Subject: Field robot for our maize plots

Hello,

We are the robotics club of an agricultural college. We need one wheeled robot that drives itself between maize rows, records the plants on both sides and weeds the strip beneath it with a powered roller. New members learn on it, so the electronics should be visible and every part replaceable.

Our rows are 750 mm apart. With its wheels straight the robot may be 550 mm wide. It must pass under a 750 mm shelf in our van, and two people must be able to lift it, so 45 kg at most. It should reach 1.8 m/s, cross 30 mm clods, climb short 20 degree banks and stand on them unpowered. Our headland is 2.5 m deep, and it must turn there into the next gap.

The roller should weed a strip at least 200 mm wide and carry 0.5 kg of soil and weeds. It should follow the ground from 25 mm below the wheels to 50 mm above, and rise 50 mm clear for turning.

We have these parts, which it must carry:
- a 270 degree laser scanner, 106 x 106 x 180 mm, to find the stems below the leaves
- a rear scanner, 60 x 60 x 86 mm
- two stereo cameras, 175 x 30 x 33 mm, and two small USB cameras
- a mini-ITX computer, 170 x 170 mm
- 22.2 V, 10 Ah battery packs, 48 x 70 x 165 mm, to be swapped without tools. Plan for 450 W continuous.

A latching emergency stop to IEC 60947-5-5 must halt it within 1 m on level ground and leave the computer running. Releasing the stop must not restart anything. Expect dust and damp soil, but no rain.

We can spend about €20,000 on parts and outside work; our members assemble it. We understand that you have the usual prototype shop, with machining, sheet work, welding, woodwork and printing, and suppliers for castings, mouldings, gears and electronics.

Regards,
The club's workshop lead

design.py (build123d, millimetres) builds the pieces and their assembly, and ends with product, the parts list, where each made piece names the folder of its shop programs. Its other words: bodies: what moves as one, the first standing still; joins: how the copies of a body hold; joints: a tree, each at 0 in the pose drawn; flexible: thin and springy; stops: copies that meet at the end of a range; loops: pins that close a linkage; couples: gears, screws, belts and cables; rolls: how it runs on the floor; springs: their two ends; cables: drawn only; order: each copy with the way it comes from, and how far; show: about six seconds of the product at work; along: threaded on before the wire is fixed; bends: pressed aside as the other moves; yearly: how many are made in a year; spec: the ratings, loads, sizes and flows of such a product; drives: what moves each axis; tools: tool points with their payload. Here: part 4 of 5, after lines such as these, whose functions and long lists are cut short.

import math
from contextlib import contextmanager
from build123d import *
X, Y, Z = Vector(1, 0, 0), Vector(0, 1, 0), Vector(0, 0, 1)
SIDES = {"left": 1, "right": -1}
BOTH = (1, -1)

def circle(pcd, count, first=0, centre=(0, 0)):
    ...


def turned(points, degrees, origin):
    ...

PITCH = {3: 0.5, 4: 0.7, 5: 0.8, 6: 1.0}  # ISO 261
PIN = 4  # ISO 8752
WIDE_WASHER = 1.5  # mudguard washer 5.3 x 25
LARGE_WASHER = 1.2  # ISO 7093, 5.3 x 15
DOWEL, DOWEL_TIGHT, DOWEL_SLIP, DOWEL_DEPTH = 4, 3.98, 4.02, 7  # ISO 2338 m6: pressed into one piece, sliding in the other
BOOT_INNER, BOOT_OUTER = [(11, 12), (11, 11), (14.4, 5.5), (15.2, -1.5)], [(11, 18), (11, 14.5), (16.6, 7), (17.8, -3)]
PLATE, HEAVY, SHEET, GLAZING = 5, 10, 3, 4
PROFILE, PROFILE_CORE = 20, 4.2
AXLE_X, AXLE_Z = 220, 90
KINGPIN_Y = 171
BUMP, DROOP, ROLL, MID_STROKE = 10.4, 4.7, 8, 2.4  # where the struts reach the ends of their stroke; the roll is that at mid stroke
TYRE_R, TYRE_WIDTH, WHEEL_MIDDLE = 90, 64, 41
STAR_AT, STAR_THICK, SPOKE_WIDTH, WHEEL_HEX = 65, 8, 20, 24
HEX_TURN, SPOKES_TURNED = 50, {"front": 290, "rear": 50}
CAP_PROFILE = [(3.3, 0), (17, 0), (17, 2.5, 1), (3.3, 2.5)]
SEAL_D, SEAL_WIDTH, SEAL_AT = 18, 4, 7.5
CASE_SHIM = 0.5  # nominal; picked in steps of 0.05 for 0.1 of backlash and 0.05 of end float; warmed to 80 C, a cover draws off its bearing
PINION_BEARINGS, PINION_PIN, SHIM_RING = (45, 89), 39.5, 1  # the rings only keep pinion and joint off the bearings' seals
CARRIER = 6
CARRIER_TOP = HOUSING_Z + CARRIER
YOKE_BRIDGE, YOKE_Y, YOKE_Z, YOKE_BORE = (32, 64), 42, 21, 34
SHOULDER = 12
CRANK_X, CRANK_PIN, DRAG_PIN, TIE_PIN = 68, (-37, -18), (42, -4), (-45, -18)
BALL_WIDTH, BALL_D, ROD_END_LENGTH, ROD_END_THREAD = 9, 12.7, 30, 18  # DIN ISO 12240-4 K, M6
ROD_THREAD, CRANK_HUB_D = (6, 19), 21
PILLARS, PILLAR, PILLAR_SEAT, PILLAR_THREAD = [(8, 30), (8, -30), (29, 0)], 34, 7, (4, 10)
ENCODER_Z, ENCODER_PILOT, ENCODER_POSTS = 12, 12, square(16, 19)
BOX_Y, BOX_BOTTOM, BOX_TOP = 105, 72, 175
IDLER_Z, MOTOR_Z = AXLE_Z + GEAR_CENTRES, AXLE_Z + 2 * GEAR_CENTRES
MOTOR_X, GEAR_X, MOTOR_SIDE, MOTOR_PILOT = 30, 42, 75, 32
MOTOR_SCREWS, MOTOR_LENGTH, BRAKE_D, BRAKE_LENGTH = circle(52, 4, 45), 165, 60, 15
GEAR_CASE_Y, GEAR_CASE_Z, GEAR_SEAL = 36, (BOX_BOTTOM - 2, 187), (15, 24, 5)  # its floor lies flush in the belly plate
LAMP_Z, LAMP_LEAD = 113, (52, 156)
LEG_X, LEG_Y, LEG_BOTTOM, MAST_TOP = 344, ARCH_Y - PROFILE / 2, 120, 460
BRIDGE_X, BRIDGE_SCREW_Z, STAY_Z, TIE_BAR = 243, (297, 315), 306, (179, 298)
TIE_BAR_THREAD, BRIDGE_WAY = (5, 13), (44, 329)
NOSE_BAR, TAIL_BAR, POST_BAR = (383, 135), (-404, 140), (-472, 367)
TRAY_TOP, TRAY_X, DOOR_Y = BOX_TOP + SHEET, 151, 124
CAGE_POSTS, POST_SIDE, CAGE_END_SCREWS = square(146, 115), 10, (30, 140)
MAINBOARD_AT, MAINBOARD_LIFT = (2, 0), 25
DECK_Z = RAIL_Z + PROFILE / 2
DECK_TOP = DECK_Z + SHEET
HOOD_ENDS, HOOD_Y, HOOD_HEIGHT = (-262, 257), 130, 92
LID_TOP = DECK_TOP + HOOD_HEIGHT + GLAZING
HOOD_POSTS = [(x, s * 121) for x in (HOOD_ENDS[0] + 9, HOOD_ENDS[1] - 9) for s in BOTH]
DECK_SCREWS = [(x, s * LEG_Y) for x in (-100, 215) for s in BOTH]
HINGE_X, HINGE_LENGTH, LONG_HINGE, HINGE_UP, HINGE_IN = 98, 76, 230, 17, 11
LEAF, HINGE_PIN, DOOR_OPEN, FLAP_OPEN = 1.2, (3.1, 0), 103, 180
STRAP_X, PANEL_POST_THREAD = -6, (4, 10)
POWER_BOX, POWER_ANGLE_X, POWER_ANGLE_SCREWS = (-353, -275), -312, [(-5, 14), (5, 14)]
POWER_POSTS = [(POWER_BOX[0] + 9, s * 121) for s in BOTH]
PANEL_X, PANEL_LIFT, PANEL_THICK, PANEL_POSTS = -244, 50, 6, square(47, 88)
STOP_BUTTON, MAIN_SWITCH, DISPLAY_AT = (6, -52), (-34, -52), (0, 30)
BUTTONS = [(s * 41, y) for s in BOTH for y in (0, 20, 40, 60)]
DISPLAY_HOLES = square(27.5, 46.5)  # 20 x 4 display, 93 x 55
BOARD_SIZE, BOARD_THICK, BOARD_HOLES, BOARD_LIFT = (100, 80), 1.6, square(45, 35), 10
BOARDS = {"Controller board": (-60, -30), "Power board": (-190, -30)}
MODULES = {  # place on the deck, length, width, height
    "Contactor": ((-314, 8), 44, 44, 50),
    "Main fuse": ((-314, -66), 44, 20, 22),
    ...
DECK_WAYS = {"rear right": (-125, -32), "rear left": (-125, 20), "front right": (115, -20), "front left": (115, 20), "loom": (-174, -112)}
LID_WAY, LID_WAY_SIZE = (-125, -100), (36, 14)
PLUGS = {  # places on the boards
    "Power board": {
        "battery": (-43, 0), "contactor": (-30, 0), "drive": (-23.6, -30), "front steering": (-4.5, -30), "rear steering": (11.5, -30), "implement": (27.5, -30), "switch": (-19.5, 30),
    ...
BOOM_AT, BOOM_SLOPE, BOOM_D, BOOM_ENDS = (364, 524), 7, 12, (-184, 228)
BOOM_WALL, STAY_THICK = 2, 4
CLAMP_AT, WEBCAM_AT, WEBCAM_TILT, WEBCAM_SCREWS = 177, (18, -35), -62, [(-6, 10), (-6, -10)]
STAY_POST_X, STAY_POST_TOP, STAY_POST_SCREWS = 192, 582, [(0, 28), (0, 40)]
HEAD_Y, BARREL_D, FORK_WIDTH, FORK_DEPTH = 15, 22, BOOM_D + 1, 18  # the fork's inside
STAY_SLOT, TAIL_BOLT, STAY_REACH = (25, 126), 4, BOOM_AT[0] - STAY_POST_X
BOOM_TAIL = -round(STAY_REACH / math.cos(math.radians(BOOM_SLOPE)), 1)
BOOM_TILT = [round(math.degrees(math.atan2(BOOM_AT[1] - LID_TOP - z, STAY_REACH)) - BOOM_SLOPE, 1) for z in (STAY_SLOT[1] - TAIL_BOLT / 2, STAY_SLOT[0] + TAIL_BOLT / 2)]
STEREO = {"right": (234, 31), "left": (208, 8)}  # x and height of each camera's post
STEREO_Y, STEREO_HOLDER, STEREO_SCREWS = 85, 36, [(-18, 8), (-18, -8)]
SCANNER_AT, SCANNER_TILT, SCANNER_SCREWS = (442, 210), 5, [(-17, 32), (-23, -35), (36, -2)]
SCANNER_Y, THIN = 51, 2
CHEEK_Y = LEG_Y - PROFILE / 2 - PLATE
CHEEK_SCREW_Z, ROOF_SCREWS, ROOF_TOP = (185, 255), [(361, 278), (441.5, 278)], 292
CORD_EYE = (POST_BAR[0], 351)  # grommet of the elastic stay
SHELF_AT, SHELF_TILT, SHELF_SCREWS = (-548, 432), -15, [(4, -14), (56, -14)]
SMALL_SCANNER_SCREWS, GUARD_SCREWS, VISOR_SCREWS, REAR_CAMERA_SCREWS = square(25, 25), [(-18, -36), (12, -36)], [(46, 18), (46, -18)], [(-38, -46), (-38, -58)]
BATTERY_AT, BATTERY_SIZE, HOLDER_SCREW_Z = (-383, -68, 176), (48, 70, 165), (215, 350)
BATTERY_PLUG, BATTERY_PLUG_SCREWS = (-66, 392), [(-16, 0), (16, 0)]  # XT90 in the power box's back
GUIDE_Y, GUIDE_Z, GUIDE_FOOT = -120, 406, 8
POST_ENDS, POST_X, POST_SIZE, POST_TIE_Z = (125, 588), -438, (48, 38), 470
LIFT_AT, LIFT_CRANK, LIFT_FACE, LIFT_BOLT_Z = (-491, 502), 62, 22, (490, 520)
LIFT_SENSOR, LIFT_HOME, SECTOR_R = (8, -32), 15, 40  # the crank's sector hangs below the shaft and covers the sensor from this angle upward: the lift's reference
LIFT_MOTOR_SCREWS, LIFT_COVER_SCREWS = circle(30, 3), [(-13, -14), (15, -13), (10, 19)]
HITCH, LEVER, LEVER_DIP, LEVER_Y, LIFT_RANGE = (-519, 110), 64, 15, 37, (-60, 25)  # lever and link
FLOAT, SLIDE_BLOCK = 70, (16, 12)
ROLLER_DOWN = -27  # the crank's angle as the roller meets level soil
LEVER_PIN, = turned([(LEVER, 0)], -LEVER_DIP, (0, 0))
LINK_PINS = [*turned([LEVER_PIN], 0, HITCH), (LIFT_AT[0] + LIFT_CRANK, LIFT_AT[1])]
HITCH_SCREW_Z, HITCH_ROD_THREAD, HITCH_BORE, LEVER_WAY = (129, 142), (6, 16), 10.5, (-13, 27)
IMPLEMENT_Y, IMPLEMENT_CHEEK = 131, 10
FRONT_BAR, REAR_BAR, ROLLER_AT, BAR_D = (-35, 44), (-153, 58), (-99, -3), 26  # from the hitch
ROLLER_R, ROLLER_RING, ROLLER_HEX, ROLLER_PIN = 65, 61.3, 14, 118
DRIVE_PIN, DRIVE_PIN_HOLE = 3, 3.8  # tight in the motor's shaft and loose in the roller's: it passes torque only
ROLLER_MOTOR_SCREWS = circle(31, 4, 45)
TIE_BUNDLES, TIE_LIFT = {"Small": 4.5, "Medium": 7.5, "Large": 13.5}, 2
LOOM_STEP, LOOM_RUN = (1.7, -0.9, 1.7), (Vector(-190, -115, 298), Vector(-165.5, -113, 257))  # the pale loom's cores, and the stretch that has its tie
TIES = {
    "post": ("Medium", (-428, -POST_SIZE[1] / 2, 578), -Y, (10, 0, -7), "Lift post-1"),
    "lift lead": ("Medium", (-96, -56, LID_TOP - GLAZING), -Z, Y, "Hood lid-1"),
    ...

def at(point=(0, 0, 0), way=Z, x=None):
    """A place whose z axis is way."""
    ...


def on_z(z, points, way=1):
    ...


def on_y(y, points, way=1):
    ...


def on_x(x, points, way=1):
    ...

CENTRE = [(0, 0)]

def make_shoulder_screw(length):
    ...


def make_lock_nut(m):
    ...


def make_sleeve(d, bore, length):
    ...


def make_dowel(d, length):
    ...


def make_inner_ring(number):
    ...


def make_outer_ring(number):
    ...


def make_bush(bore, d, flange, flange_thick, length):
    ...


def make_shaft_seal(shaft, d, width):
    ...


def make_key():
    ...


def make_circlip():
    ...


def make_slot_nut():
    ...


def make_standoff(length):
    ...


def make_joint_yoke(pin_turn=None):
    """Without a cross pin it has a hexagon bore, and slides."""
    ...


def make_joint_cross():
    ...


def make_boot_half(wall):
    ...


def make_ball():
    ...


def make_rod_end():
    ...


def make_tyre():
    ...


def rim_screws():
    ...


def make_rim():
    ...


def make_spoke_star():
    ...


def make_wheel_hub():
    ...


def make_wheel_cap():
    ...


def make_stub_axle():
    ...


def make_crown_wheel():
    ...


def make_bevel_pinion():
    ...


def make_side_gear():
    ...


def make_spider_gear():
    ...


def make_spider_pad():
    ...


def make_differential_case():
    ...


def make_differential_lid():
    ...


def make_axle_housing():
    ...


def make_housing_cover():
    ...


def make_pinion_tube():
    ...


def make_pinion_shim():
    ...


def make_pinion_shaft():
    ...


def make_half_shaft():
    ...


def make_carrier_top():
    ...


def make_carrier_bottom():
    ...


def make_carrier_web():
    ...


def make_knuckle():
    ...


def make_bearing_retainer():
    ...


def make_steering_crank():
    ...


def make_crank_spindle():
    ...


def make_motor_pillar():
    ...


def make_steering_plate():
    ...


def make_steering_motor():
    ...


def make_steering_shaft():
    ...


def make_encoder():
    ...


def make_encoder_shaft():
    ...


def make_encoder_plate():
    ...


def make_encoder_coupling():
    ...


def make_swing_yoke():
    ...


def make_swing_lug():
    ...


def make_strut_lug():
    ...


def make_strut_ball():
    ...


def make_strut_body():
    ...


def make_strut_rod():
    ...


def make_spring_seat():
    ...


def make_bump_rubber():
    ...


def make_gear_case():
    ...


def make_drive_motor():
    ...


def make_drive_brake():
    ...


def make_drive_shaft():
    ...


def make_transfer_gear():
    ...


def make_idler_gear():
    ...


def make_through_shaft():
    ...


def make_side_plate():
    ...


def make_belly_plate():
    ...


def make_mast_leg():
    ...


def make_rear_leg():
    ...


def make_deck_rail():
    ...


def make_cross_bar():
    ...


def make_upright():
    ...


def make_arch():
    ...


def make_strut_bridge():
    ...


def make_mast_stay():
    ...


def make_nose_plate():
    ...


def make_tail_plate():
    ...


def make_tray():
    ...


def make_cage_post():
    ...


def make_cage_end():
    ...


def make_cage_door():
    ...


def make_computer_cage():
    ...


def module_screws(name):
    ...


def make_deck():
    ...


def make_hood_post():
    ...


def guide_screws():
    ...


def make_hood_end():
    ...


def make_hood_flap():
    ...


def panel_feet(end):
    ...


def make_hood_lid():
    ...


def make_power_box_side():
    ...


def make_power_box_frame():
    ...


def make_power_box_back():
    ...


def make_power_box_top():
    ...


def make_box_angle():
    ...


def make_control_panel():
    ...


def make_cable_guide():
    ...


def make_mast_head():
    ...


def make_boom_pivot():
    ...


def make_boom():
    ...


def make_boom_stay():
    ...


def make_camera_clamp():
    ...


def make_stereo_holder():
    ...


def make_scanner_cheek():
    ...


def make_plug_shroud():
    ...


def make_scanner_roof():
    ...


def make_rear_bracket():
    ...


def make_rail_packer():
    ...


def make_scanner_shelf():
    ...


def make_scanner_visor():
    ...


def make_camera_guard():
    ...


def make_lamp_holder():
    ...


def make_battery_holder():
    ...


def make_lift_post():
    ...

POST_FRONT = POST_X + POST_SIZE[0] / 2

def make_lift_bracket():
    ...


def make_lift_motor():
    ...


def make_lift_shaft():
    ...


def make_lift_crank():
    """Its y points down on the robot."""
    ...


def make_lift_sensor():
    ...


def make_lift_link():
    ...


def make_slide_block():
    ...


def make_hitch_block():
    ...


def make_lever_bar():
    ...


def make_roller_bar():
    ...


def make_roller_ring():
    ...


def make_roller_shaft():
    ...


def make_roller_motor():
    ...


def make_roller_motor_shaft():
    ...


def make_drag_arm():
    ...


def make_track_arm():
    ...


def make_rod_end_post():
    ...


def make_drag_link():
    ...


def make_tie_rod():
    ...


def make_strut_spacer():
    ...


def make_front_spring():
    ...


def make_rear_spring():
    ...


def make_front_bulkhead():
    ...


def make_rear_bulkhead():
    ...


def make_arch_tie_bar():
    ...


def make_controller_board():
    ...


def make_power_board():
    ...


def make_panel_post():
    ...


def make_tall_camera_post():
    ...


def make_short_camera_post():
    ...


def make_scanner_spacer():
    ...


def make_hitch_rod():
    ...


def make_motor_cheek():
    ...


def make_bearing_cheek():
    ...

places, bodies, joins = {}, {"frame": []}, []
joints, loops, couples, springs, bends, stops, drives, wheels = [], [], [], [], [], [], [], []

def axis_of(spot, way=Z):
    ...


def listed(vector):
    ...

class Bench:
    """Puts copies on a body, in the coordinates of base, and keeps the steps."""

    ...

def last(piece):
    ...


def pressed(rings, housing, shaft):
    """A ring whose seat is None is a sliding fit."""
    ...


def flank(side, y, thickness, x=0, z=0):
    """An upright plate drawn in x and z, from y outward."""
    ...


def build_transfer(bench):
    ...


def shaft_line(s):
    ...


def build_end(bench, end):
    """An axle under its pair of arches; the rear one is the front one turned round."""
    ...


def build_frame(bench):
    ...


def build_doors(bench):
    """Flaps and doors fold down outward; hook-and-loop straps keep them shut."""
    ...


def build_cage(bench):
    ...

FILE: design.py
def build_enclosure(bench):
    under_lid = LID_TOP - GLAZING
    deck = bench.put("Deck", Pos(0, 0, DECK_Z), travel=130)
    for spot in on_z(DECK_TOP, DECK_WAYS.values()):
        bench.put("Deck grommet", spot, snap=deck)
    bench.screws("Button", 5, 8, on_z(DECK_TOP, DECK_SCREWS))
    bench.screws("Cap", 5, 35, on_z(DECK_TOP, [(-LEG_X, s * LEG_Y) for s in BOTH]))
    bench.screws("Button", 4, 12, on_z(DECK_TOP, CAGE_POSTS))
    for name, (x, y) in BOARDS.items():
        board = bench.on(Pos(x, y, DECK_TOP))
        board.each("Standoff", on_z(0, BOARD_HOLES))
        board.put(name, Pos(0, 0, BOARD_LIFT))
        board.screws("Button", 3, 6, on_z(BOARD_LIFT + BOARD_THICK, BOARD_HOLES))
    for name, ((x, y), *_) in MODULES.items():
        bench.put(name, Pos(x, y, DECK_TOP))
    bench.screws("Button", 3, 6, on_z(DECK_TOP + 3, [p for name in MODULES for p in module_screws(name)]))
    for e, x in zip((-1, 1), (HOOD_ENDS[0], HOOD_ENDS[1] - GLAZING)):
        with bench.group(Z, 120) as g:
            panel = g.put("Hood end", at((x, 0, DECK_TOP), X))
            if e > 0:
                cable_guide(g, HOOD_ENDS[1], e)
            for spot in on_z(DECK_TOP, [p for p in HOOD_POSTS if p[0] * e > 0]):
                g.put("Hood post", spot, -X * e, glue=panel)
    bench.screws("Button", 4, 12, on_z(DECK_Z, HOOD_POSTS, -1), 150)
    with bench.group(Z, 120) as g:
        back = g.put("Power box back", at((POWER_BOX[0], 0, DECK_TOP), X))
        cable_guide(g, POWER_BOX[0], -1)
        socket = g.on(at((POWER_BOX[0], *BATTERY_PLUG), -X))
        socket.put("Battery socket", travel=20)
        socket.bolts("Button", 3, 10, THIN + GLAZING, on_z(THIN, BATTERY_PLUG_SCREWS))
        for spot in on_z(DECK_TOP, POWER_POSTS):
            g.put("Hood post", spot, X, glue=back)
        g.put("Power box top", Pos(0, 0, under_lid))
        g.screws("Button", 4, 12, on_z(LID_TOP, POWER_POSTS))
        g.each("Panel post", on_z(LID_TOP, panel_feet(-1)))
        g.screws("Button", 4, 12, on_z(under_lid, panel_feet(-1), -1))
    bench.screws("Button", 4, 12, on_z(DECK_Z, POWER_POSTS, -1))
    for s in BOTH:
        with bench.group(Y * s, 40) as g:
            side = g.put("Power box side", flank(s, HOOD_Y - GLAZING, GLAZING, z=DECK_TOP))
            g.put("Power box frame", flank(s, HOOD_Y, SHEET, z=DECK_TOP), Y * s, glue=side)
            g.put("Box angle", at((POWER_ANGLE_X, s * (HOOD_Y + THIN), DECK_Z - THIN), -X * s, -Y * s), Y * s)
            g.bolts("Button", 3, 12, THIN + GLAZING, on_y(s * (HOOD_Y + THIN), [(POWER_ANGLE_X + x, DECK_TOP + z) for x, z in POWER_ANGLE_SCREWS], s))
        bench.screws("Button", 3, 6, on_z(DECK_Z - THIN, [(POWER_ANGLE_X + x, s * (HOOD_Y - HINGE_IN)) for x, _ in POWER_ANGLE_SCREWS], -1))  # a side comes off for fuse and contactor
    with bench.group(Z, 40) as g:
        lid = g.put("Hood lid", Pos(0, 0, under_lid))
        g.put("Lid grommet", Pos(*LID_WAY, LID_TOP), snap=lid)
        g.each("Panel post", on_z(LID_TOP, panel_feet(1)))
        g.screws("Button", 4, 12, on_z(under_lid, panel_feet(1), -1))
        stay = g.on(Pos(STAY_POST_X, 0, LID_TOP))
        stay.put("Boom stay")
        stay.bolts("Button", 4, 16, STAY_THICK + GLAZING, on_z(STAY_THICK, STAY_POST_SCREWS))
        for side, s in SIDES.items():
            post = g.on(Pos(STEREO[side][0], s * STEREO_Y, LID_TOP))
            post.each("Large washer M6", on_z(-GLAZING, CENTRE, -1))
            post.screws("Hexagon", 6, 100 if s < 0 else 60, on_z(-GLAZING - 1.6, CENTRE, -1))  # threaded to the head, so the nut runs home
            post.put("Tall camera post" if s < 0 else "Short camera post", travel=110)
    bench.screws("Button", 4, 12, on_z(LID_TOP, HOOD_POSTS))
    for side, s in SIDES.items():
        x, lift = STEREO[side]
        post = bench.on(Pos(x, s * STEREO_Y, LID_TOP + lift))
        with post.group(Z, 100, shift=Pos(0, 0, STEREO_HOLDER / 2) * Rot(90 - 90 * s, 0, 0)) as g:
            g.put("Stereo holder")
            g.put("Stereo camera", way=Y)
            g.screws("Button", 3, 10, on_y(8, STEREO_SCREWS, -1))
        post.put("Knurled nut", Pos(0, 0, STEREO_HOLDER))
    with bench.group(Z, 60, shift=Pos(PANEL_X, 0, LID_TOP + PANEL_LIFT + PANEL_THICK)) as g:
        g.put("Control panel", Pos(0, 0, -PANEL_THICK))
        g.put("Stop button", Pos(*STOP_BUTTON))
        g.put("Stop contacts", Pos(*STOP_BUTTON, -PANEL_THICK), -Z)
        g.put("Main switch", Pos(*MAIN_SWITCH), -Z)
        g.each("Push button", on_z(0, BUTTONS), -Z)
        g.put("Switch nut", Pos(*MAIN_SWITCH))
        g.each("Button nut", on_z(0, BUTTONS))
        g.put("Display", Pos(*DISPLAY_AT, -PANEL_THICK), -Z)
        g.screws("Button", 3, 12, on_z(0, turned(DISPLAY_HOLES, 0, DISPLAY_AT)))
    bench.screws("Button", 4, 12, on_z(LID_TOP + PANEL_LIFT + PANEL_THICK, panel_feet(1) + panel_feet(-1)))


def cable_guide(g, x, way):
    wall = g.on(at((x, GUIDE_Y, GUIDE_Z), X * way))
    wall.put("Guide pin", Pos(-11.5, 0, 16), glue=wall.put("Cable guide"))
    g.bolts("Button", 3, 16, GUIDE_FOOT + GLAZING, on_x(x + GUIDE_FOOT * way, guide_screws(), way))


BOOM = Pos(BOOM_AT[0], 0, BOOM_AT[1]) * Rot(0, -BOOM_SLOPE, 0)
SCANNER = Pos(SCANNER_AT[0], 0, SCANNER_AT[1]) * Rot(0, -SCANNER_TILT, 0)

SHELF = Pos(SHELF_AT[0], 0, SHELF_AT[1]) * Rot(0, -SHELF_TILT, 0)
BATTERY_SOCKET = at((POWER_BOX[0], *BATTERY_PLUG), -X)


def build_front(bench):
    face, stay_screws = LEG_X + PROFILE / 2, [(s * LEG_Y, STAY_Z) for s in BOTH]
    bench.each("Large washer M5", on_x(face, stay_screws))  # it bridges the leg's slot
    bench.screws("Cap", 5, 30, on_x(face + LARGE_WASHER, stay_screws))
    with bench.group(X, 100) as g:
        scanner = g.on(SCANNER)
        scanner.unit([("Front scanner", at(), None), ("Scanner optics", Pos(26, 0, -55), None)], Z, 20)
        scanner.put("Plug shroud", way=-X)
        for s in BOTH:
            scanner.each("Scanner spacer", on_y(s * (SCANNER_Y + THIN), SCANNER_SCREWS, s))
            g.put("Scanner cheek", flank(s, CHEEK_Y, PLATE), Y * s)
            scanner.screws("Cap", 5, 35, on_y(s * (CHEEK_Y + PLATE), SCANNER_SCREWS, s))
        g.put("Scanner roof", Pos(0, 0, ROOF_TOP))
        for s in BOTH:
            g.bolts("Button", 3, 12, PLATE + THIN, on_y(s * (CHEEK_Y + PLATE), ROOF_SCREWS, s))
    for s in BOTH:
        bench.screws("Button", 5, 10, on_y(s * CHEEK_Y, [(LEG_X, z) for z in CHEEK_SCREW_Z], -s))
    head = bench.put("Mast head", Pos(LEG_X, 0, MAST_TOP))
    bench.washered("Button", 16, on_z(MAST_TOP + 6, [(LEG_X, s * LEG_Y) for s in BOTH]))
    pivot, boom, stay = bench.on(BOOM, "boom pivot"), bench.on(BOOM, "boom"), last("Boom stay")
    with pivot.group(-Y, 40) as g:
        g.put("Insert M6", at((0, -HEAD_Y, 0), -Y), press=g.put("Boom pivot"))
    tube, tail = boom.put("Boom", at(way=X), travel=240), [(BOOM_TAIL, 0)]
    bolt, = boom.screws("Cap", TAIL_BOLT, 25, on_y(-BOOM_D / 2, tail, -1))
    boom.each("Heavy washer M4", on_y(BOOM_D / 2 + STAY_THICK, tail))
    boom.each("Thumb nut", on_y(BOOM_D / 2 + STAY_THICK + 1.6, tail))
    knob = pivot.put("Boom knob", at((0, -BOOM_D / 2 - 12, 0), -Y))
    pivot.joint("boom tilt", "frame", pivot.body, (0, 0, 0), -Y, range=BOOM_TILT, holds_by=[tube, stay])
    pivot.joint("boom slide", pivot.body, boom.body, (0, 0, 0), X, "slide", holds_by=[knob, tube])
    boom.loop("frame", boom.body, (BOOM_TAIL, (BOOM_D + STAY_THICK) / 2, 0), Y, type="slot", along=listed(Z))
    stops.extend({"joint": "boom tilt", "at": end, "between": [bolt, stay]} for end in BOOM_TILT)
    with boom.group(X, 90, shift=Pos(CLAMP_AT, 0, 0)) as g:
        g.put("Insert M4", Pos(12, 0, 22), press=g.put("Camera clamp"))
        g.put("Boom camera", Pos(WEBCAM_AT[0], 0, WEBCAM_AT[1]) * Rot(0, -WEBCAM_TILT, 0), -Z)
        for s in BOTH:
            g.screws("Button", 3, 10, on_y(s * 21, turned(WEBCAM_SCREWS, WEBCAM_TILT, WEBCAM_AT), s))
    boom.put("Thumb screw", Pos(CLAMP_AT + 12, 0, BOOM_D / 2 + 25))


def build_rear(bench):
    with bench.on(SHELF).group(-X, 120) as g:
        g.put("Scanner shelf")
        g.put("Rear scanner", way=-Z)
        g.screws("Button", 3, 8, on_z(0, SMALL_SCANNER_SCREWS))
        g.put("Scanner visor", way=X, travel=130)
        g.bolts("Button", 3, 10, 2 * THIN, on_z(THIN, VISOR_SCREWS))
        for s in BOTH:
            g.put("Camera guard", flank(s, 30, SHEET), Y * s, 90)
            g.screws("Button", 3, 10, on_y(s * (30 + SHEET), GUARD_SCREWS, s))
        g.put("Rear camera", way=-X)
        for s in BOTH:
            g.screws("Button", 3, 10, on_y(s * (30 + SHEET), REAR_CAMERA_SCREWS, s))
    for s in BOTH:
        bench.on(SHELF).bolts("Button", 4, 12, PLATE + THIN, on_y(s * (BOX_Y + PLATE), SHELF_SCREWS, s))
    lift = Pos(LIFT_AT[0], 0, LIFT_AT[1])
    post_back = POST_FRONT - POST_SIZE[0]
    with bench.group(Z, 480) as g:
        g.put("Lift post", Pos(POST_X, 0, 0))
        g.put("Lift bracket", lift, Y)
        g.each("Wide washer", on_x(post_back, [(0, z) for z in LIFT_BOLT_Z], -1))
        g.bolts("Cap", 5, 60, WIDE_WASHER + POST_SIZE[0] + SHEET, on_x(post_back - WIDE_WASHER, [(0, z) for z in LIFT_BOLT_Z], -1))
        motor = g.unit([("Lift motor", lift, None), ("Lift shaft", lift * at(way=Y), "lift crank")], -Y, 90)
        g.on(lift).screws("Button", 5, 10, on_y(LIFT_FACE + SHEET, LIFT_MOTOR_SCREWS))
        g.on(lift).each("Lift sensor", on_y(LEVER_Y - CARRIER - 1, [LIFT_SENSOR]), travel=40)
        for spot in on_y(LIFT_FACE + SHEET, [LIFT_SENSOR]) + on_y(LIFT_FACE, [LIFT_SENSOR], -1):
            g.on(lift).put("Sensor nut", spot, travel=30)
        crank = g.on(lift, "lift crank")
        crank.put("Lift crank", at((0, LEVER_Y - CARRIER, 0), Y))
        crank.put("Washer M6", at((0, LEVER_Y, 0), Y))
        crank.put("Lock nut M6", at((0, LEVER_Y + 1.6, 0), Y))
    for x, z, way in ((post_back, TAIL_BAR[1], -1), (POST_FRONT, POST_BAR[1], 1)):
        grip = POST_SIZE[0] + PROFILE
        bench.each("Wide washer", on_x(x, [(0, z)], way))
        bench.screws("Cap", 5, 80, on_x(x + way * WIDE_WASHER, [(0, z)], way))
        bench.each("Wide washer", on_x(x - way * grip, [(0, z)], -way), travel=12)
        bench.each("Lock nut M5", on_x(x - way * (grip + WIDE_WASHER), [(0, z)], -way), travel=12)
    bench.joint("lift", "frame", "lift crank", (LIFT_AT[0], LIFT_FACE, LIFT_AT[1]), Y, range=list(LIFT_RANGE), after={"roller float": 0})
    drives.append({"joint": "lift", "by": motor, "rated": 3, "peak": 8, "speed": 180, "brake": True})  # no brake of its own: the worm locks itself


def build_implement(bench):
    hitch, outside = bench.on(Pos(HITCH[0], 0, HITCH[1]), "implement"), IMPLEMENT_Y + IMPLEMENT_CHEEK
    roller_line = at((ROLLER_AT[0], 0, ROLLER_AT[1]), Y)
    with hitch.group(-X, 120) as g:
        cheek = g.put("Motor cheek", flank(1, IMPLEMENT_Y, IMPLEMENT_CHEEK))
        fixed, roller = g.on(roller_line), g.on(roller_line, "roller")
        rings = fixed.bearing(6901, Pos(0, 0, IMPLEMENT_Y), -Z, None, "roller")
        pressed(rings, cheek, roller.put("Roller shaft", way=-Z))
        motor = fixed.unit([("Roller motor", Pos(0, 0, outside), None), ("Roller motor shaft", Pos(0, 0, outside), "roller")], Z, 40)
        fixed.screws("Button", 3, 16, on_z(IMPLEMENT_Y, ROLLER_MOTOR_SCREWS, -1))
        roller.put("Spring pin 3x22", at((0, -11, ROLLER_PIN), Y), travel=25, press=motor[1])
        for k in range(4):
            roller.put("Roller ring", Pos(0, 0, ROLLER_PIN - PIN / 2 - (k + 1) * ROLLER_RING), -Z, 270)
        for piece, (x, z) in (("Lever bar", FRONT_BAR), ("Roller bar", REAR_BAR)):
            with g.group(-Y, 290) as b:
                bar = b.put(piece)
                for s in BOTH:
                    b.put("Insert M6", at((x, s * IMPLEMENT_Y, z), Y * s), press=bar)
                if piece == "Lever bar":
                    b.put("Insert M6", *on_y(LEVER_Y, [LEVER_PIN]), press=bar)
        with g.group(-Y, 30) as c:
            cheek = c.put("Bearing cheek", flank(-1, IMPLEMENT_Y, IMPLEMENT_CHEEK))
            c.put("Pivot bush", roller_line * Pos(0, 0, -IMPLEMENT_Y), press=cheek)  # the shaft's shoulder traps its flange
        for s in BOTH:
            g.each("Washer M6", on_y(s * outside, [FRONT_BAR, REAR_BAR], s))
            g.screws("Cap", 6, 20, on_y(s * (outside + 1.6), [FRONT_BAR, REAR_BAR], s))
    hitch.put("Hitch rod", at((0, -outside, 0), Y), travel=300)
    for s in BOTH:
        hitch.each("Washer M6", on_y(s * outside, CENTRE, s))
        hitch.screws("Cap", 6, 16, on_y(s * (outside + 1.6), CENTRE, s))
    low, high = (Vector(x, LEVER_Y, z) for x, z in LINK_PINS)
    slider = bench.on(at(high, Y, high - low), "slide block")
    slider.put("Thrust washer", Pos(0, 0, 0.05), travel=20)
    with bench.group(Y, 40, "lift link") as g:
        link = g.put("Lift link", at(low + Y, Y, high - low))
        g.put("Pivot bush", at(low + Y, -Y), press=link)
    bench.by_way_of(Y * 15, X * 20, Z * 520)
    bench.on(body="implement").put("Link screw", at(low + Y * 8, Y), travel=22)
    shoe = slider.put("Slide block", Pos(0, 0, 1), travel=20)
    slider.on(body="lift crank").put("Pivot screw", Pos(0, 0, SHOULDER), travel=26)
    hitch.joint("hitch", "frame", "implement", (0, 0, 0), Y)
    hitch.joint("roller", "implement", "roller", roller_line.position, -Y)
    bench.joint("lift link", "lift crank", "slide block", high + Y * 4, Y)
    bench.joint("roller float", "slide block", "lift link", high + Y * 4, (low - high).normalized(), "slide", range=[0, FLOAT], after={"lift": ROLLER_DOWN}, holds_by="load")
    bench.loop("lift link", "implement", low, Y)
    stops.extend({"joint": "roller float", "at": end, "between": [link, shoe]} for end in (0, FLOAT))
    drives.append({"joint": "roller", "by": motor, "rated": 1, "peak": 2.5, "speed": 600})  # one way only; it scuffs at 0.68 m/s more than the travel, and is lifted for reversing


def build_ties(bench):
    for size, point, outward, way, on in TIES.values():
        body = next(name for name, members in bodies.items() if on in members)
        bench.on(body=body).put(f"{size} cable tie", at(point, outward, way), travel=20, glue=on)
    bench.strap("Post tie", Pos(POST_X, 0, POST_TIE_Z), tie=last("Lift post"))
    run = LOOM_RUN[1] - LOOM_RUN[0]
    bench.strap("Loom tie", at(LOOM_RUN[0] + run * 0.85, run, LOOM_STEP))


def build_battery(bench):
    """It goes into the finished robot, and lifts straight out again for charging."""
    bench.put("Battery", Pos(*BATTERY_AT), travel=280, rests=last("Battery holder"))
    bench.strap("Battery strap", Pos(*BATTERY_AT), tie=last("Battery holder"))
    bench.put("Battery plug", BATTERY_SOCKET, travel=20, press=last("Battery socket"))


def build_wheels(bench, end):
    for side, s in SIDES.items():
        stub = bench.on(Pos(AXLE_X, 0, AXLE_Z) * shaft_line(s) * Pos(0, 0, KINGPIN_Y), f"{end} {side} wheel")
        with stub.group(Z, 90, shift=Rot(0, 0, SPOKES_TURNED[end])) as g:
            rim = g.put("Rim", Pos(0, 0, WHEEL_MIDDLE))
            g.put("Spoke star", Pos(0, 0, STAR_AT))
            for spot in rim_screws():
                g.screws("Flat", 4, 12, [Pos(0, 0, WHEEL_MIDDLE) * spot])
            wheels.append([stub.body, g.put("Tyre", Pos(0, 0, WHEEL_MIDDLE), -Z, 80, glue=rim)])
        stub.put("Wheel cap", Pos(0, 0, STAR_AT + STAR_THICK))
        stub.screws("Button", 6, 12, on_z(STAR_AT + STAR_THICK + CAP_PROFILE[-1][1], CENTRE))


AXLES_AT_REST = {f"{end} {motion}": 0 for end in ("front", "rear") for motion in ("suspension", "axle roll", "steering")}
shop_floor = Bench()
ENDS = {"front": shop_floor.on(), "rear": shop_floor.on(Rot(0, 0, 180))}
build_transfer(shop_floor)
for which, half_of_it in ENDS.items():
    build_end(half_of_it, which)
for stage in (build_frame, build_rear, build_cage, build_enclosure, build_front, build_implement, build_ties, build_doors):
    stage(shop_floor)
for which, half_of_it in ENDS.items():
    build_wheels(half_of_it, which)
build_battery(shop_floor)
for entry in joints:
    if entry["name"] in ("drive", *AXLES_AT_REST):
        entry["after"] = {name: 0 for name in AXLES_AT_REST if name.split()[-1] != entry["name"].split()[-1]}
    if entry["name"].endswith("axle roll"):
        entry["after"] = {f"{end} {motion}": value for motion, value in (("steering", 0), ("suspension", MID_STROKE)) for end in ENDS}


# ---------------------------------------------------------------- Wiring

RED, BLACK, GREY, WHITE, BLUE, YELLOW, VIOLET = (f"{colour} plastic" for colour in ("#b8202c", "black", "grey", "#e4dce4", "#5060b0", "#d0a830", "#7a4a90"))
BOARD_TOP = DECK_TOP + BOARD_LIFT + BOARD_THICK
PANEL = Pos(PANEL_X, 0, LID_TOP + PANEL_LIFT)
MAINBOARD = Pos(*MAINBOARD_AT, TRAY_TOP + MAINBOARD_LIFT)
WEBCAM = BOOM * Pos(CLAMP_AT + WEBCAM_AT[0], 0, WEBCAM_AT[1]) * Rot(0, -WEBCAM_TILT, 0)


def lead(d, finish, *corners):
    """A cable that rounds each corner widely; a body's name stands before the corners that ride on it."""
    points, owners, body = [], [], "frame"
    for corner in corners:
        if isinstance(corner, str):
            body = corner
        else:
            points.append(Vector(corner))
            owners.append(body)
    runs = [b - a for a, b in zip(points, points[1:])]
    sharp = [0, *[max(0.05, math.tan(math.radians(a.get_angle(b)) / 2)) for a, b in zip(runs, runs[1:])], 0]
    radii = [run.length / (a + b or 1) for run, a, b in zip(runs, sharp, sharp[1:])]
    marks = [(owners[0], points[0], runs[0])]
    for k in range(1, len(runs)):
        back = min(40, sharp[k] * min(radii[k - 1:k + 1]))
        marks += [(owners[k], points[k] + run.normalized() * s * back, run) for s, run in ((-1, runs[k - 1]), (1, runs[k]))]
    marks.append((owners[-1], points[-1], runs[-1]))
    apart = [m for m, following in zip(marks[1:], marks[2:]) if min((m[1] - following[1]).length, (m[1] - points[0]).length) > 2]
    return [{"d": d, "finish": finish, "through": [[owner, listed(p), listed(run.normalized())] for owner, p, run in (marks[0], *apart, marks[-1])]}]


def loom(d, finishes, step, *corners):
    """Single cores side by side, a step apart."""
    cores = []
    for k, finish in enumerate(finishes):
        shift = Vector(step) * (k - (len(finishes) - 1) / 2)
        path = [c if isinstance(c, str) else Vector(c) + shift for c in corners]
        for end, inner in ((0, 1), (-1, -2)):
            way = (path[inner] - path[end]).normalized()
            path[end] -= way * shift.dot(way)
        cores += lead(d, finish, *path)
    return cores


def plug(name, z, dy=0):
    """From a board's plug up to z."""
    board = next(board for board in PLUGS if name in PLUGS[board])
    x, y = (a + b for a, b in zip(BOARDS[board], PLUGS[board][name]))
    return [(x, y + dy, BOARD_TOP), (x, y + dy, z)]


def socket(module, dx, side, z):
    """From a module's terminal, at the edge of its top, up to z."""
    (x, y), _, width, height = MODULES[module]
    return [(x + dx, y + side * (width / 2 - 3), level) for level in (DECK_TOP + height, z)]


def terminal(module, end):
    """In the middle of a module's end face."""
    (x, y), length, _, _ = MODULES[module]
    return x + end * length / 2, y, DECK_TOP + 12


def port(frame, point, way, length):
    return [(frame * Pos(Vector(point) + way * k)).position for k in (0, length)]


def deck_way(name, top, bottom, dx=0, dy=0):
    return [(DECK_WAYS[name][0] + dx, DECK_WAYS[name][1] + dy, z) for z in (top, bottom)]


def tied(name, before=12, after=12):
    size, point, outward, way, _ = TIES[name]
    middle = Vector(point) + outward * (TIE_LIFT + TIE_BUNDLES[size] / 2)
    return [middle + Vector(way).normalized() * k for k in (-before, 0, after)]


def into(path):
    return path[::-1]


def axle_leads(end, e):
    """Power and bus through the strut bridge, with a loop for the axle's travel, and on to the encoder."""
    x, z, (hole_y, hole_z) = AXLE_X + CRANK_X, AXLE_Z + CARRIER_TOP + PILLAR + PLATE, BRIDGE_WAY
    leads = lead(4, VIOLET, f"{end} axle", (e * (x + 21), 0, z + 78), (e * (x + 44), 0, z + 78), *[(e * (x + out), 0, AXLE_Z + ENCODER_Z - 20) for out in (44, 23)])
    for d, finish, name, side, level in ((5, BLACK, "steering", "right", 390), (4, VIOLET, "bus", "left", 384)):
        y = SIDES[side] * hole_y
        leads += lead(d, finish, *plug(f"{end} {name}", level), *deck_way(f"{end} {side}", level, hole_z, e), (e * 205, y, hole_z), (e * 280, y, hole_z), (e * (x + 60), y / 4, hole_z),
                      f"{end} axle", (e * (x + 52), y / 9, z + 100), (e * (x + 27), y / 9, z + 100))
    return leads


def side_lamp_lead(e, *to_tray):
    x, z = LAMP_LEAD
    path = [(100, -68, 148), (x, -68, 150), (x, -95, z), (x, -121, z), (75, -121, z), (102, -120, 135), (70, -118, 106), (36, -117, 132), (66, -115, 169), (100, -114, 168), (120, -113, 146), (84, -113, 104), (66, -111.4, LAMP_Z), (50, -111.4, LAMP_Z)]
    return loom(1.4, (BLACK, WHITE), (0.6 * e, -1.1 * e, 1.1), *to_tray, *[(e * u, e * v, w) for u, v, w in path])


# Supply rails
#   BAT     22.2 V, 40 A: the battery, through the main fuse, to the power board.
#   MOT     22.2 V, 17 A rated, 50 A for a second: BAT through the contactor. With that open, a diode returns braking current to BAT.
#           With the battery cut off, the chopper holds every rail to 26.5 V: its 1 ohm takes 700 W, against 207 W at rated torque and 82 J for a stop from 2 m/s.
#   24 V    22.2 V, 10 A: BAT through the main switch; it feeds both converters.
#   SENSOR  22.2 V, 3 A: from 24 V, for scanners, controller board, encoders and the drives' logic.
#   RUN     22.2 V, 0.5 A: SENSOR through the stop button and a relay that the start button latches. It feeds the contactor's coil and the brake.
#           It precharges MOT through a transistor and 100 ohms of 7 W, which bear a dead short (6 W) without end.
#   12 V    8 A converter: computer and lamps.
#   5 V     5 A converter: USB hub with cameras and inertial unit, and network switch.
# Drives and inputs
#   Drive motor with its encoder: own controller; MOT through 30 A, red and black 6 mm2 along the right side; violet bus cable.
#   Drive brake and contactor: RUN, each through its own transistor on the controller board; grey and yellow 2 x 0.5 mm2.
#   Brake chopper: MOT through 15 A, red 2 x 2.5 mm2; white 2 x 2.5 mm2 to its resistor, which the deck cools. It needs no command.
#   Steering motors: own controllers; MOT through 7.5 A, black 2 x 1 mm2; violet bus cable (SENSOR, ground, CAN pair).
#   Steering encoders: the bus goes on from each motor, and ends in their 120 ohms.
#   Lift and roller motors: the dual motor driver, MOT through 15 A; black cable with the Hall leads, and red pair. The worm is the brake; the roller's current is limited to its rated torque.
#   Lift sensor: through the lift motor's plug and cable to the driver's reference input.
#   Stop button: black 4 x 0.5 mm2 to the controller board. One contact cuts RUN, the other the relay's return; either stops every drive and closes the brake until start is pressed.
#     The controller reads SENSOR, RUN and MOT. With the precharge off, MOT must sag within 2 s, or the contactor is welded. It then precharges for 2 s at most, and closes the contactor only if MOT has risen.
#     It drops contactor, precharge and brake coil after 200 ms without commands, and at once if SENSOR passes 26 V (the battery is cut off).
#   Scanners: SENSOR by black cables, data by grey ones through the network switch. Cameras and inertial unit: USB through the hub.
#   Display and seven buttons: I2C from the controller board; the eighth is start. Computer: the pale loom (USB, power key); its fan is on its own header.
cables = [
    # Battery, fuse, contactor and switches
    *lead(5, RED, (-374, -86, 341), (-374, -86, 360), (-390, -88, 398), (-416, -88, 436), (-452, -80, 418), *into(port(BATTERY_SOCKET, (-5.5, 0, 16), Z, 66))),
    *lead(5, BLACK, (-392, -50, 341), (-392, -50, 385), (-412, -49, 432), (-448, -54, 418), *into(port(BATTERY_SOCKET, (5.5, 0, 16), Z, 64))),
    *lead(5, RED, *port(BATTERY_SOCKET, (-5.5, 0, -12), -Z, 17), (-324, -71.5, 370)),
    *lead(5, BLACK, *port(BATTERY_SOCKET, (5.5, 0, -12), -Z, 14), (-295, -40, 390), (-268, -36, 384), *into(plug("battery", 383, -3.6))),
    *lead(5, RED, *socket("Main fuse", 14, 0, 402), (-262, -44, 396), *into(plug("battery", 391, 3.6))),
    *lead(5, RED, (-292, -8, 393), (-275, -8, 393), (-250, -22, 402), *into(plug("contactor", 408, -3.6))),
    *lead(5, RED, (-292, 6, 393), (-275, 6, 393), *into(plug("contactor", 394, 3.6))),
    *lead(3, YELLOW, (-292, -8, 383), (-215, -12, 383), *into(plug("coil", 383))),
    *lead(4, RED, *port(PANEL, (*MAIN_SWITCH, -12), -Z, 26), (-230, -12, 456), (-230, -12, 428), *into(plug("switch", 405))),
    *lead(4, BLACK, *port(PANEL, (STOP_BUTTON[0] + 10, STOP_BUTTON[1], -34), -Z, 44), *into(plug("stop", 410))),
    *lead(2.5, WHITE, *port(PANEL, (*BUTTONS[0], -12), -Z, 20), (-223, -2, 456), (-223, -2, 424), (-130, -44, 420), *into(plug("start", 400))),
    *lead(5, RED, *plug("chopper", 399), *into(socket("Brake chopper", -20, 0, 399))),
    *lead(5, WHITE, terminal("Brake chopper", 1), terminal("Brake resistor", -1)),
    # Drives
    *loom(5, (BLACK, RED), (5, -3, 5), *plug("drive", 386), (-268, -62, 386), (-290, -28, 365), (-370, -26, 365), (-422, -26, 365), (-420, -80, 372), (-418, -130, 378), (-388, -134, 342), (-360, -130, 322), (-300, -116, 312),
          *tied("arch", 24), (-194, -117, 254), (-192, -72, 236), (-115, -72, 236), (-115, -72, 146), (-40, -72, 146), (-40, -47.5, 146)),
    *lead(4, VIOLET, *plug("drive bus", 378), (-70, 16, 378), *deck_way("rear left", 376, 300, 5, 1), (-115, 0, 250), (-115, 0, 201.5)),
    *lead(3, GREY, *plug("brake", 392), *deck_way("rear right", 392, 300, 6, 3), *[(MOTOR_X - MOTOR_LENGTH - BRAKE_LENGTH / 2, 0, z) for z in (240, MOTOR_Z + BRAKE_D / 2)]),
    *axle_leads("front", 1),
    *axle_leads("rear", -1),
    *lead(5, RED, *plug("implement", 378), (-172, -30, 378), (-170, 0, 390), *into(socket("Motor driver", 20, -1, 392))),
    *lead(4, VIOLET, *plug("implement bus", 404), (-135, 4, 404), *into(socket("Motor driver", 30, -1, 394))),
    *lead(7, BLACK, (-528, -10, 617), (-528, -36, 617), (-490, -36, 621), *tied("post", 20, 20), (-370, -62, 541), (-322, -103, 504), (-262, -103, 496), (-198, -103, 499), (-150, -100, 460), (-96, -100, 421), *tied("lift lead", 10), (-96, -10, 420), (-96, 50, 426),
          *into(socket("Motor driver", 24, 1, 420))),
    *lead(2.5, BLACK, *port(Pos(LIFT_AT[0], 0, LIFT_AT[1]), (LIFT_SENSOR[0], 0, LIFT_SENSOR[1]), -Y, 12), (-466, -12, 470), (-466, -12, 560), (-466, 0, 614), (-486, 0, 614)),
    *loom(2.5, (RED, RED), (1.6, 1.6, 2.6), *socket("Motor driver", -24, -1, 404), (-250, 50, 404), (-269, 50, 406), (-269, 10, 424), (-269, -136, 420), (-269, -136, 330), (-272, -134, 275), (-320, -126, 186), (-355, -134, 168),
          *tied("upright"), (-505, -122, 162), "implement", *[(HITCH[0] + LEVER_WAY[0], y, HITCH[1] + LEVER_WAY[1]) for y in (-40, 60, 134, 149)], *tied("cheek"), (-618, 195, 150), (-618, 195, 124)),
    # Converters, computer and controller
    *lead(4, RED, *plug("12 V", 412), *into(socket("Converter 12 V", -28, -1, 412))),
    *lead(3, RED, *plug("5 V", 418), *into(socket("Converter 5 V", -22, -1, 420))),
    *lead(4, YELLOW, *socket("Converter 12 V", 28, -1, 414), *deck_way("front left", 414, 222, -5, 4), MAINBOARD.position + (85, 24, 19)),
    *lead(3, RED, *socket("Converter 5 V", 22, 1, 392), *into(socket("Network switch", -30, 1, 392))),
    *lead(3, RED, *socket("Converter 5 V", 22, -1, 424), *into(socket("USB hub", -22, 1, 424))),
    *lead(3, WHITE, *plug("controller", 380), *into(plug("supply", 380))),
    *loom(1.6, (WHITE, RED, WHITE, BLUE, WHITE, VIOLET), LOOM_STEP, *plug("computer", 390), *deck_way("loom", 388, 335), *LOOM_RUN, (-159.5, -101.5, 250), (-116, -102, 218),
          (-66, -108, 244), (-63, -76, 244), MAINBOARD.position + (-63, -76, BOARD_THICK)),
    *lead(3, BLUE, *plug("display", 430), (-226, 16, 426), *into(port(PANEL, (18, 16, -12.6), -Z, 20))),
    *[core for x, y in BUTTONS[1:] for core in lead(1.6, BLACK, *port(PANEL, (x, y, -12), -Z, 16), *into(port(PANEL, (0.6 * x, y + 5, -12.6), -Z, 16)))],
    # Scanners
    *lead(4, BLACK, *port(SCANNER, (-44, -25, 20), -X, 50), (352, -25, 350), (344, -26, 398), (318, -30, 392), (316, -36, 312), (350, -42, 310), (356, -42, 404), (235, -8, 404), *tied("scanner lead", 24), (-100, -8, 436), *into(plug("front scanner", 432))),
    *lead(5, GREY, *port(SCANNER, (-44, 25, 20), -X, 50), (346, 25, 305), (392, 20, 326), (436, 0, 428), (392, 20, 428), (350, 20, 396), *into(socket("Network switch", 28, -1, 396))),
    *lead(4, BLACK, *port(SHELF, (30, -24, -16), X, 35), (-460, -30, 396), (-400, -30, 408), (-285, -8, 408), (-240, -6, 404), *into(plug("rear scanner", 392))),
    *lead(5, GREY, *port(SHELF, (30, -14, -16), X, 30), (-470, -25, 398), (-395, -25, 406), (-365, 20, 410), (-280, 22, 403), (-235, 22, 396), (-170, 56, 388), (-20, 56, 390), (100, 50, 400), *into(socket("Network switch", 8, -1, 400))),
    *lead(5, GREY, *socket("Network switch", -16, -1, 396), *deck_way("front left", 396, 214, -2, -6), MAINBOARD.position + (85, 14, 11)),
    # Cameras and inertial unit
    *lead(3.5, BLACK, "boom", *port(WEBCAM, (-13, 0, -22), -Z, 10), (475, -8, 528), (405, -55, 470), "frame", (366, -109, 408), *tied("front guide", 14), (282, -64, 396), *into(socket("USB hub", 30, -1, 396))),
    *lead(4, BLACK, (229, -113.5, 493), (285, -113.5, 493), (304, -108, 450), (270, -88, 426), (286, -58, 406), (250, -50, 404), *into(socket("USB hub", 12, -1, 404))),
    *lead(4, BLACK, (203, 113.5, 470), (280, 113.5, 470), (302, 50, 388), (240, -20, 388), *into(socket("USB hub", 30, 1, 388))),
    *lead(3.5, BLACK, *port(SHELF, (-33, -20, -52), X, 60), (-490, -31, 386), (-440, -30, 386), (-385, -30, 420), (-300, -32, 420), (-266, -58, 405), (-235, -82, 404), (-150, -84, 410), (60, -82, 400), *into(socket("USB hub", -8, -1, 396))),
    *lead(3, GREY, *socket("Inertial unit", 8, -1, 378), (100, -52, 384), *into(socket("USB hub", -28, -1, 386))),
    *lead(4, BLUE, *socket("USB hub", -33, 1, 388), *deck_way("front right", 388, 222, -6, 4), MAINBOARD.position + (85, -25, 19)),
    # Lamps
    *side_lamp_lead(1, *socket("Converter 12 V", 18, -1, 410), *deck_way("front right", 412, 300, -4, -6), (115, -52, 200), (115, -52, 160)),
    *side_lamp_lead(-1, *socket("Converter 12 V", -34, -1, 390), *deck_way("rear left", 390, 300, 2, 7), (-115, 68, 200), (-115, 68, 160)),
    *loom(1.4, (RED, BLACK), (0.6, 1.2, 1), *socket("Converter 12 V", -18, 1, 400), (-150, 64, 400), (-280, 62, 396), (-335, 32, 412), (-375, 32, 412), (-415, 120, 400), (-432, 120, 382), (-438.9, 120, 386.6)),
    *loom(1.4, (RED, BLACK), (0.6, 1.2, 1), *socket("Converter 12 V", -28, 1, 396), (-150, 66, 396), (-280, 58, 392), (-335, 10, 424), (-385, 4, 424), (-409, -14, 380), (-412, -98, 384), *tied("rear guide"), (-430, -133, 408), (-432, -120, 382), (-438.9, -120, 386.6)),
    # Two pale cords on the right door, from its strap down to its hinge
    *[core for s in BOTH for core in lead(1.5, WHITE, "right door", (STRAP_X + 34 * s, -DOOR_Y - 0.8, DECK_Z - 8), (70 * s, -DOOR_Y - LEAF - 0.8, BOX_TOP + 24), (72 * s, -DOOR_Y - LEAF - 0.8, BOX_TOP + 4))],
    # The implement's elastic stay, 250 long when free; its 2 N leave the roller its weight. It is knotted behind a grommet in the rear bracket, and tied round the roller bar
    *lead(2, WHITE, *[(CORD_EYE[0], y, CORD_EYE[1]) for y in (-BOX_Y, -112, -124)], "implement",
          *[(HITCH[0] + x, 0.8 * k - 127, HITCH[1] + z) for k, (x, z) in enumerate(circle(41, 4, 179, REAR_BAR) + circle(29, 1, 134, REAR_BAR))]),
]


def threads(d, depth, spots, male=False, pitch=None):
    return [{"male": male, "d": d, "pitch": pitch or PITCH[d], "from": listed(spot.position), "to": listed(spot.position - axis_of(spot) * depth)} for spot in spots]


def side_threads(d, depth, y, points):
    return threads(d, depth, on_y(y, points) + on_y(-y, points, -1))


def rod_threads(centres):
    return threads(*ROD_THREAD, on_z(0, CENTRE, -1) + on_z(round(centres) - 2 * ROD_END_THREAD, CENTRE), True)


def copies(piece, shape):
    return [place * shape for place in places[piece]]


if __name__ == "__main__":
    assembly = Compound(children=[
        *copies("Rim", make_rim()),  # Rim
        *copies("Spoke star", make_spoke_star()),  # Spoke star
        *copies("Wheel hub", make_wheel_hub()),  # Wheel hub
        *copies("Wheel cap", make_wheel_cap()),  # Wheel cap
        *copies("Stub axle", make_stub_axle()),  # Stub axle
        *copies("Differential case", make_differential_case()),  # Differential case
        *copies("Differential lid", make_differential_lid()),  # Differential lid
        *copies("Spider pad", make_spider_pad()),  # Spider pad
        *copies("Axle housing", make_axle_housing()),  # Axle housing
        *copies("Housing cover", make_housing_cover()),  # Housing cover
        *copies("Pinion tube", make_pinion_tube()),  # Pinion tube
        *copies("Pinion shim", make_pinion_shim()),  # Pinion shim
        *copies("Pinion shaft", make_pinion_shaft()),  # Pinion shaft
        *copies("Half shaft", make_half_shaft()),  # Half shaft
        *copies("Carrier top", make_carrier_top()),  # Carrier top
        *copies("Carrier bottom", make_carrier_bottom()),  # Carrier bottom
        *copies("Carrier web", make_carrier_web()),  # Carrier web
        *copies("Knuckle", make_knuckle()),  # Knuckle
        *copies("Bearing retainer", make_bearing_retainer()),  # Bearing retainer
        *copies("Drag arm", make_drag_arm()),  # Drag arm
        *copies("Track arm", make_track_arm()),  # Track arm
        *copies("Steering crank", make_steering_crank()),  # Steering crank
        *copies("Crank spindle", make_crank_spindle()),  # Crank spindle
        *copies("Steering plate", make_steering_plate()),  # Steering plate
        *copies("Motor pillar", make_motor_pillar()),  # Motor pillar
        *copies("Encoder plate", make_encoder_plate()),  # Encoder plate
        *copies("Rod end post", make_rod_end_post()),  # Rod end post
        *copies("Drag link", make_drag_link()),  # Drag link
        *copies("Tie rod", make_tie_rod()),  # Tie rod
        *copies("Swing yoke", make_swing_yoke()),  # Swing yoke
        *copies("Swing lug", make_swing_lug()),  # Swing lug
        *copies("Strut lug", make_strut_lug()),  # Strut lug
        *copies("Strut spacer", make_strut_spacer()),  # Strut spacer
        *copies("Front spring", make_front_spring()),  # Front spring
        *copies("Rear spring", make_rear_spring()),  # Rear spring
        *copies("Front bulkhead", make_front_bulkhead()),  # Front bulkhead
        *copies("Rear bulkhead", make_rear_bulkhead()),  # Rear bulkhead
        *copies("Gear case", make_gear_case()),  # Gear case
        *copies("Transfer gear", make_transfer_gear()),  # Transfer gear
        *copies("Idler gear", make_idler_gear()),  # Idler gear
        *copies("Through shaft", make_through_shaft()),  # Through shaft
        *copies("Side plate", make_side_plate()),  # Side plate
        *copies("Belly plate", make_belly_plate()),  # Belly plate
        *copies("Mast leg", make_mast_leg()),  # Mast leg
        *copies("Rear leg", make_rear_leg()),  # Rear leg
        *copies("Deck rail", make_deck_rail()),  # Deck rail
        *copies("Cross bar", make_cross_bar()),  # Cross bar
        *copies("Upright", make_upright()),  # Upright
        *copies("Arch", make_arch()),  # Arch
        *copies("Strut bridge", make_strut_bridge()),  # Strut bridge
        *copies("Arch tie bar", make_arch_tie_bar()),  # Arch tie bar
        *copies("Mast stay", make_mast_stay()),  # Mast stay
        *copies("Nose plate", make_nose_plate()),  # Nose plate
        *copies("Tail plate", make_tail_plate()),  # Tail plate
        *copies("Tray", make_tray()),  # Tray
        *copies("Cage post", make_cage_post()),  # Cage post
        *copies("Cage end", make_cage_end()),  # Cage end
        *copies("Cage door", make_cage_door()),  # Cage door
        *copies("Computer cage", make_computer_cage()),  # Computer cage
        *copies("Deck", make_deck()),  # Deck
        *copies("Controller board", make_controller_board()),  # Controller board
        *copies("Power board", make_power_board()),  # Power board
        *copies("Hood post", make_hood_post()),  # Hood post
        *copies("Hood end", make_hood_end()),  # Hood end
        *copies("Hood flap", make_hood_flap()),  # Hood flap
        *copies("Hood lid", make_hood_lid()),  # Hood lid
        *copies("Power box side", make_power_box_side()),  # Power box side
        *copies("Power box frame", make_power_box_frame()),  # Power box frame
        *copies("Power box back", make_power_box_back()),  # Power box back
        *copies("Power box top", make_power_box_top()),  # Power box top
        *copies("Box angle", make_box_angle()),  # Box angle
        *copies("Control panel", make_control_panel()),  # Control panel
        *copies("Panel post", make_panel_post()),  # Panel post
        *copies("Cable guide", make_cable_guide()),  # Cable guide
        *copies("Mast head", make_mast_head()),  # Mast head
        *copies("Boom pivot", make_boom_pivot()),  # Boom pivot
        *copies("Boom", make_boom()),  # Boom
        *copies("Boom stay", make_boom_stay()),  # Boom stay
        *copies("Camera clamp", make_camera_clamp()),  # Camera clamp
        *copies("Stereo holder", make_stereo_holder()),  # Stereo holder
        *copies("Tall camera post", make_tall_camera_post()),  # Tall camera post
        *copies("Short camera post", make_short_camera_post()),  # Short camera post
        *copies("Scanner cheek", make_scanner_cheek()),  # Scanner cheek
        *copies("Scanner spacer", make_scanner_spacer()),  # Scanner spacer
        *copies("Plug shroud", make_plug_shroud()),  # Plug shroud
        *copies("Scanner roof", make_scanner_roof()),  # Scanner roof
        *copies("Rear bracket", make_rear_bracket()),  # Rear bracket
        *copies("Rail packer", make_rail_packer()),  # Rail packer
        *copies("Scanner shelf", make_scanner_shelf()),  # Scanner shelf
        *copies("Scanner visor", make_scanner_visor()),  # Scanner visor
        *copies("Camera guard", make_camera_guard()),  # Camera guard
        *copies("Lamp holder", make_lamp_holder()),  # Lamp holder
        *copies("Battery holder", make_battery_holder()),  # Battery holder
        *copies("Lift post", make_lift_post()),  # Lift post
        *copies("Lift bracket", make_lift_bracket()),  # Lift bracket
        *copies("Lift crank", make_lift_crank()),  # Lift crank
        *copies("Lift link", make_lift_link()),  # Lift link
        *copies("Slide block", make_slide_block()),  # Slide block
        *copies("Hitch block", make_hitch_block()),  # Hitch block
        *copies("Hitch rod", make_hitch_rod()),  # Hitch rod

        *copies("Motor cheek", make_motor_cheek()),  # Motor cheek
        *copies("Bearing cheek", make_bearing_cheek()),  # Bearing cheek
        *copies("Lever bar", make_lever_bar()),  # Lever bar
        *copies("Roller bar", make_roller_bar()),  # Roller bar
        *copies("Roller ring", make_roller_ring()),  # Roller ring
        *copies("Roller shaft", make_roller_shaft()),  # Roller shaft
        *copies("Drive motor", make_drive_motor()),  # Drive motor
        *copies("Drive brake", make_drive_brake()),  # Drive brake
        *copies("Drive shaft", make_drive_shaft()),  # Drive shaft
        *copies("Steering motor", make_steering_motor()),  # Steering motor
        *copies("Steering shaft", make_steering_shaft()),  # Steering shaft
        *copies("Encoder", make_encoder()),  # Encoder
        *copies("Encoder shaft", make_encoder_shaft()),  # Encoder shaft
        *copies("Encoder coupling", make_encoder_coupling()),  # Encoder coupling
        *copies("Lift motor", make_lift_motor()),  # Lift motor
        *copies("Lift shaft", make_lift_shaft()),  # Lift shaft
        *copies("Lift sensor", make_lift_sensor()),  # Lift sensor
        *copies("Roller motor", make_roller_motor()),  # Roller motor
        *copies("Roller motor shaft", make_roller_motor_shaft()),  # Roller motor shaft
        *copies("Joint input yoke", make_joint_yoke(0)),  # Joint input yoke
        *copies("Joint sliding yoke", make_joint_yoke()),  # Joint sliding yoke
        *copies("Joint output yoke", make_joint_yoke(90)),  # Joint output yoke
        *copies("Joint cross", make_joint_cross()),  # Joint cross
        *copies("Boot inner half", make_boot_half(BOOT_INNER)),  # Boot inner half
        *copies("Boot outer half", make_boot_half(BOOT_OUTER)),  # Boot outer half
        *copies("Strut body", make_strut_body()),  # Strut body
        *copies("Strut rod", make_strut_rod()),  # Strut rod
        *copies("Strut ball", make_strut_ball()),  # Strut ball
        *copies("Spring seat", make_spring_seat()),  # Spring seat
        *copies("Bump rubber", make_bump_rubber()),  # Bump rubber
        *copies("Rod end", make_rod_end()),  # Rod end
        *copies("Rod end ball", make_ball()),  # Rod end ball
        *copies("Crown wheel", make_crown_wheel()),  # Crown wheel
        *copies("Bevel pinion", make_bevel_pinion()),  # Bevel pinion
        *copies("Side gear", make_side_gear()),  # Side gear
        *copies("Spider gear", make_spider_gear()),  # Spider gear
        *copies("Bearing 6001 outer", make_outer_ring(6001)),  # Bearing 6001 outer
        *copies("Bearing 6001 inner", make_inner_ring(6001)),  # Bearing 6001 inner
        *copies("Bearing 6800 outer", make_outer_ring(6800)),  # Bearing 6800 outer
        *copies("Bearing 6800 inner", make_inner_ring(6800)),  # Bearing 6800 inner
        *copies("Bearing 6900 outer", make_outer_ring(6900)),  # Bearing 6900 outer
        *copies("Bearing 6900 inner", make_inner_ring(6900)),  # Bearing 6900 inner
        *copies("Bearing 6901 outer", make_outer_ring(6901)),  # Bearing 6901 outer
        *copies("Bearing 6901 inner", make_inner_ring(6901)),  # Bearing 6901 inner
        *copies("Bearing 6904 outer", make_outer_ring(6904)),  # Bearing 6904 outer
        *copies("Bearing 6904 inner", make_inner_ring(6904)),  # Bearing 6904 inner
        *copies("Shaft seal", make_shaft_seal(10, SEAL_D, SEAL_WIDTH)),  # Shaft seal
        *copies("Gear case seal", make_shaft_seal(*GEAR_SEAL)),  # Gear case seal
        *copies("Pivot bush", make_bush(8.02, 10, 15, 1, 6)),  # Pivot bush
        *copies("Roll bush", make_bush(30.02, YOKE_BORE, 42, 2, 14)),  # Roll bush
        *copies("Thrust washer", make_sleeve(18, 8.1, 0.9)),  # Thrust washer
        *copies("Pivot screw", make_shoulder_screw(SHOULDER)),  # Pivot screw
        *copies("Link screw", make_shoulder_screw(8)),  # Link screw
        *copies("Key", make_key()),  # Key
        *copies("Circlip", make_circlip()),  # Circlip
        *copies("Shim ring", make_sleeve(13, 10.1, SHIM_RING)),  # Shim ring
        *copies("Case shim", make_sleeve(36.9, 26.1, CASE_SHIM)),  # Case shim
        *copies("Spider pin", make_dowel(6, 45)),  # Spider pin
        *copies("Guide pin", make_dowel(3, 50)),  # Guide pin
        *copies("Dowel 4x12", make_dowel(DOWEL, 12)),  # Dowel 4x12
        *copies("Dowel 4x16", make_dowel(DOWEL, 16)),  # Dowel 4x16
        *copies("Spring pin 4x18", make_sleeve(PIN, 2.4, 18)),  # Spring pin 4x18
        *copies("Spring pin 4x22", make_sleeve(PIN, 2.4, 22)),  # Spring pin 4x22
        *copies("Spring pin 3x22", make_sleeve(DRIVE_PIN, 1.8, 22)),  # Spring pin 3x22
        *copies("Tyre", make_tyre()),  # Tyre
        *copies("Slot nut", make_slot_nut()),  # Slot nut
        *copies("Standoff", make_standoff(BOARD_LIFT)),  # Standoff
        *copies("Tall standoff", make_standoff(MAINBOARD_LIFT)),  # Tall standoff
        *copies("Lock nut M3", make_lock_nut(3)),  # Lock nut M3
        *copies("Lock nut M4", make_lock_nut(4)),  # Lock nut M4
        *copies("Lock nut M5", make_lock_nut(5)),  # Lock nut M5
        *copies("Lock nut M6", make_lock_nut(6)),  # Lock nut M6
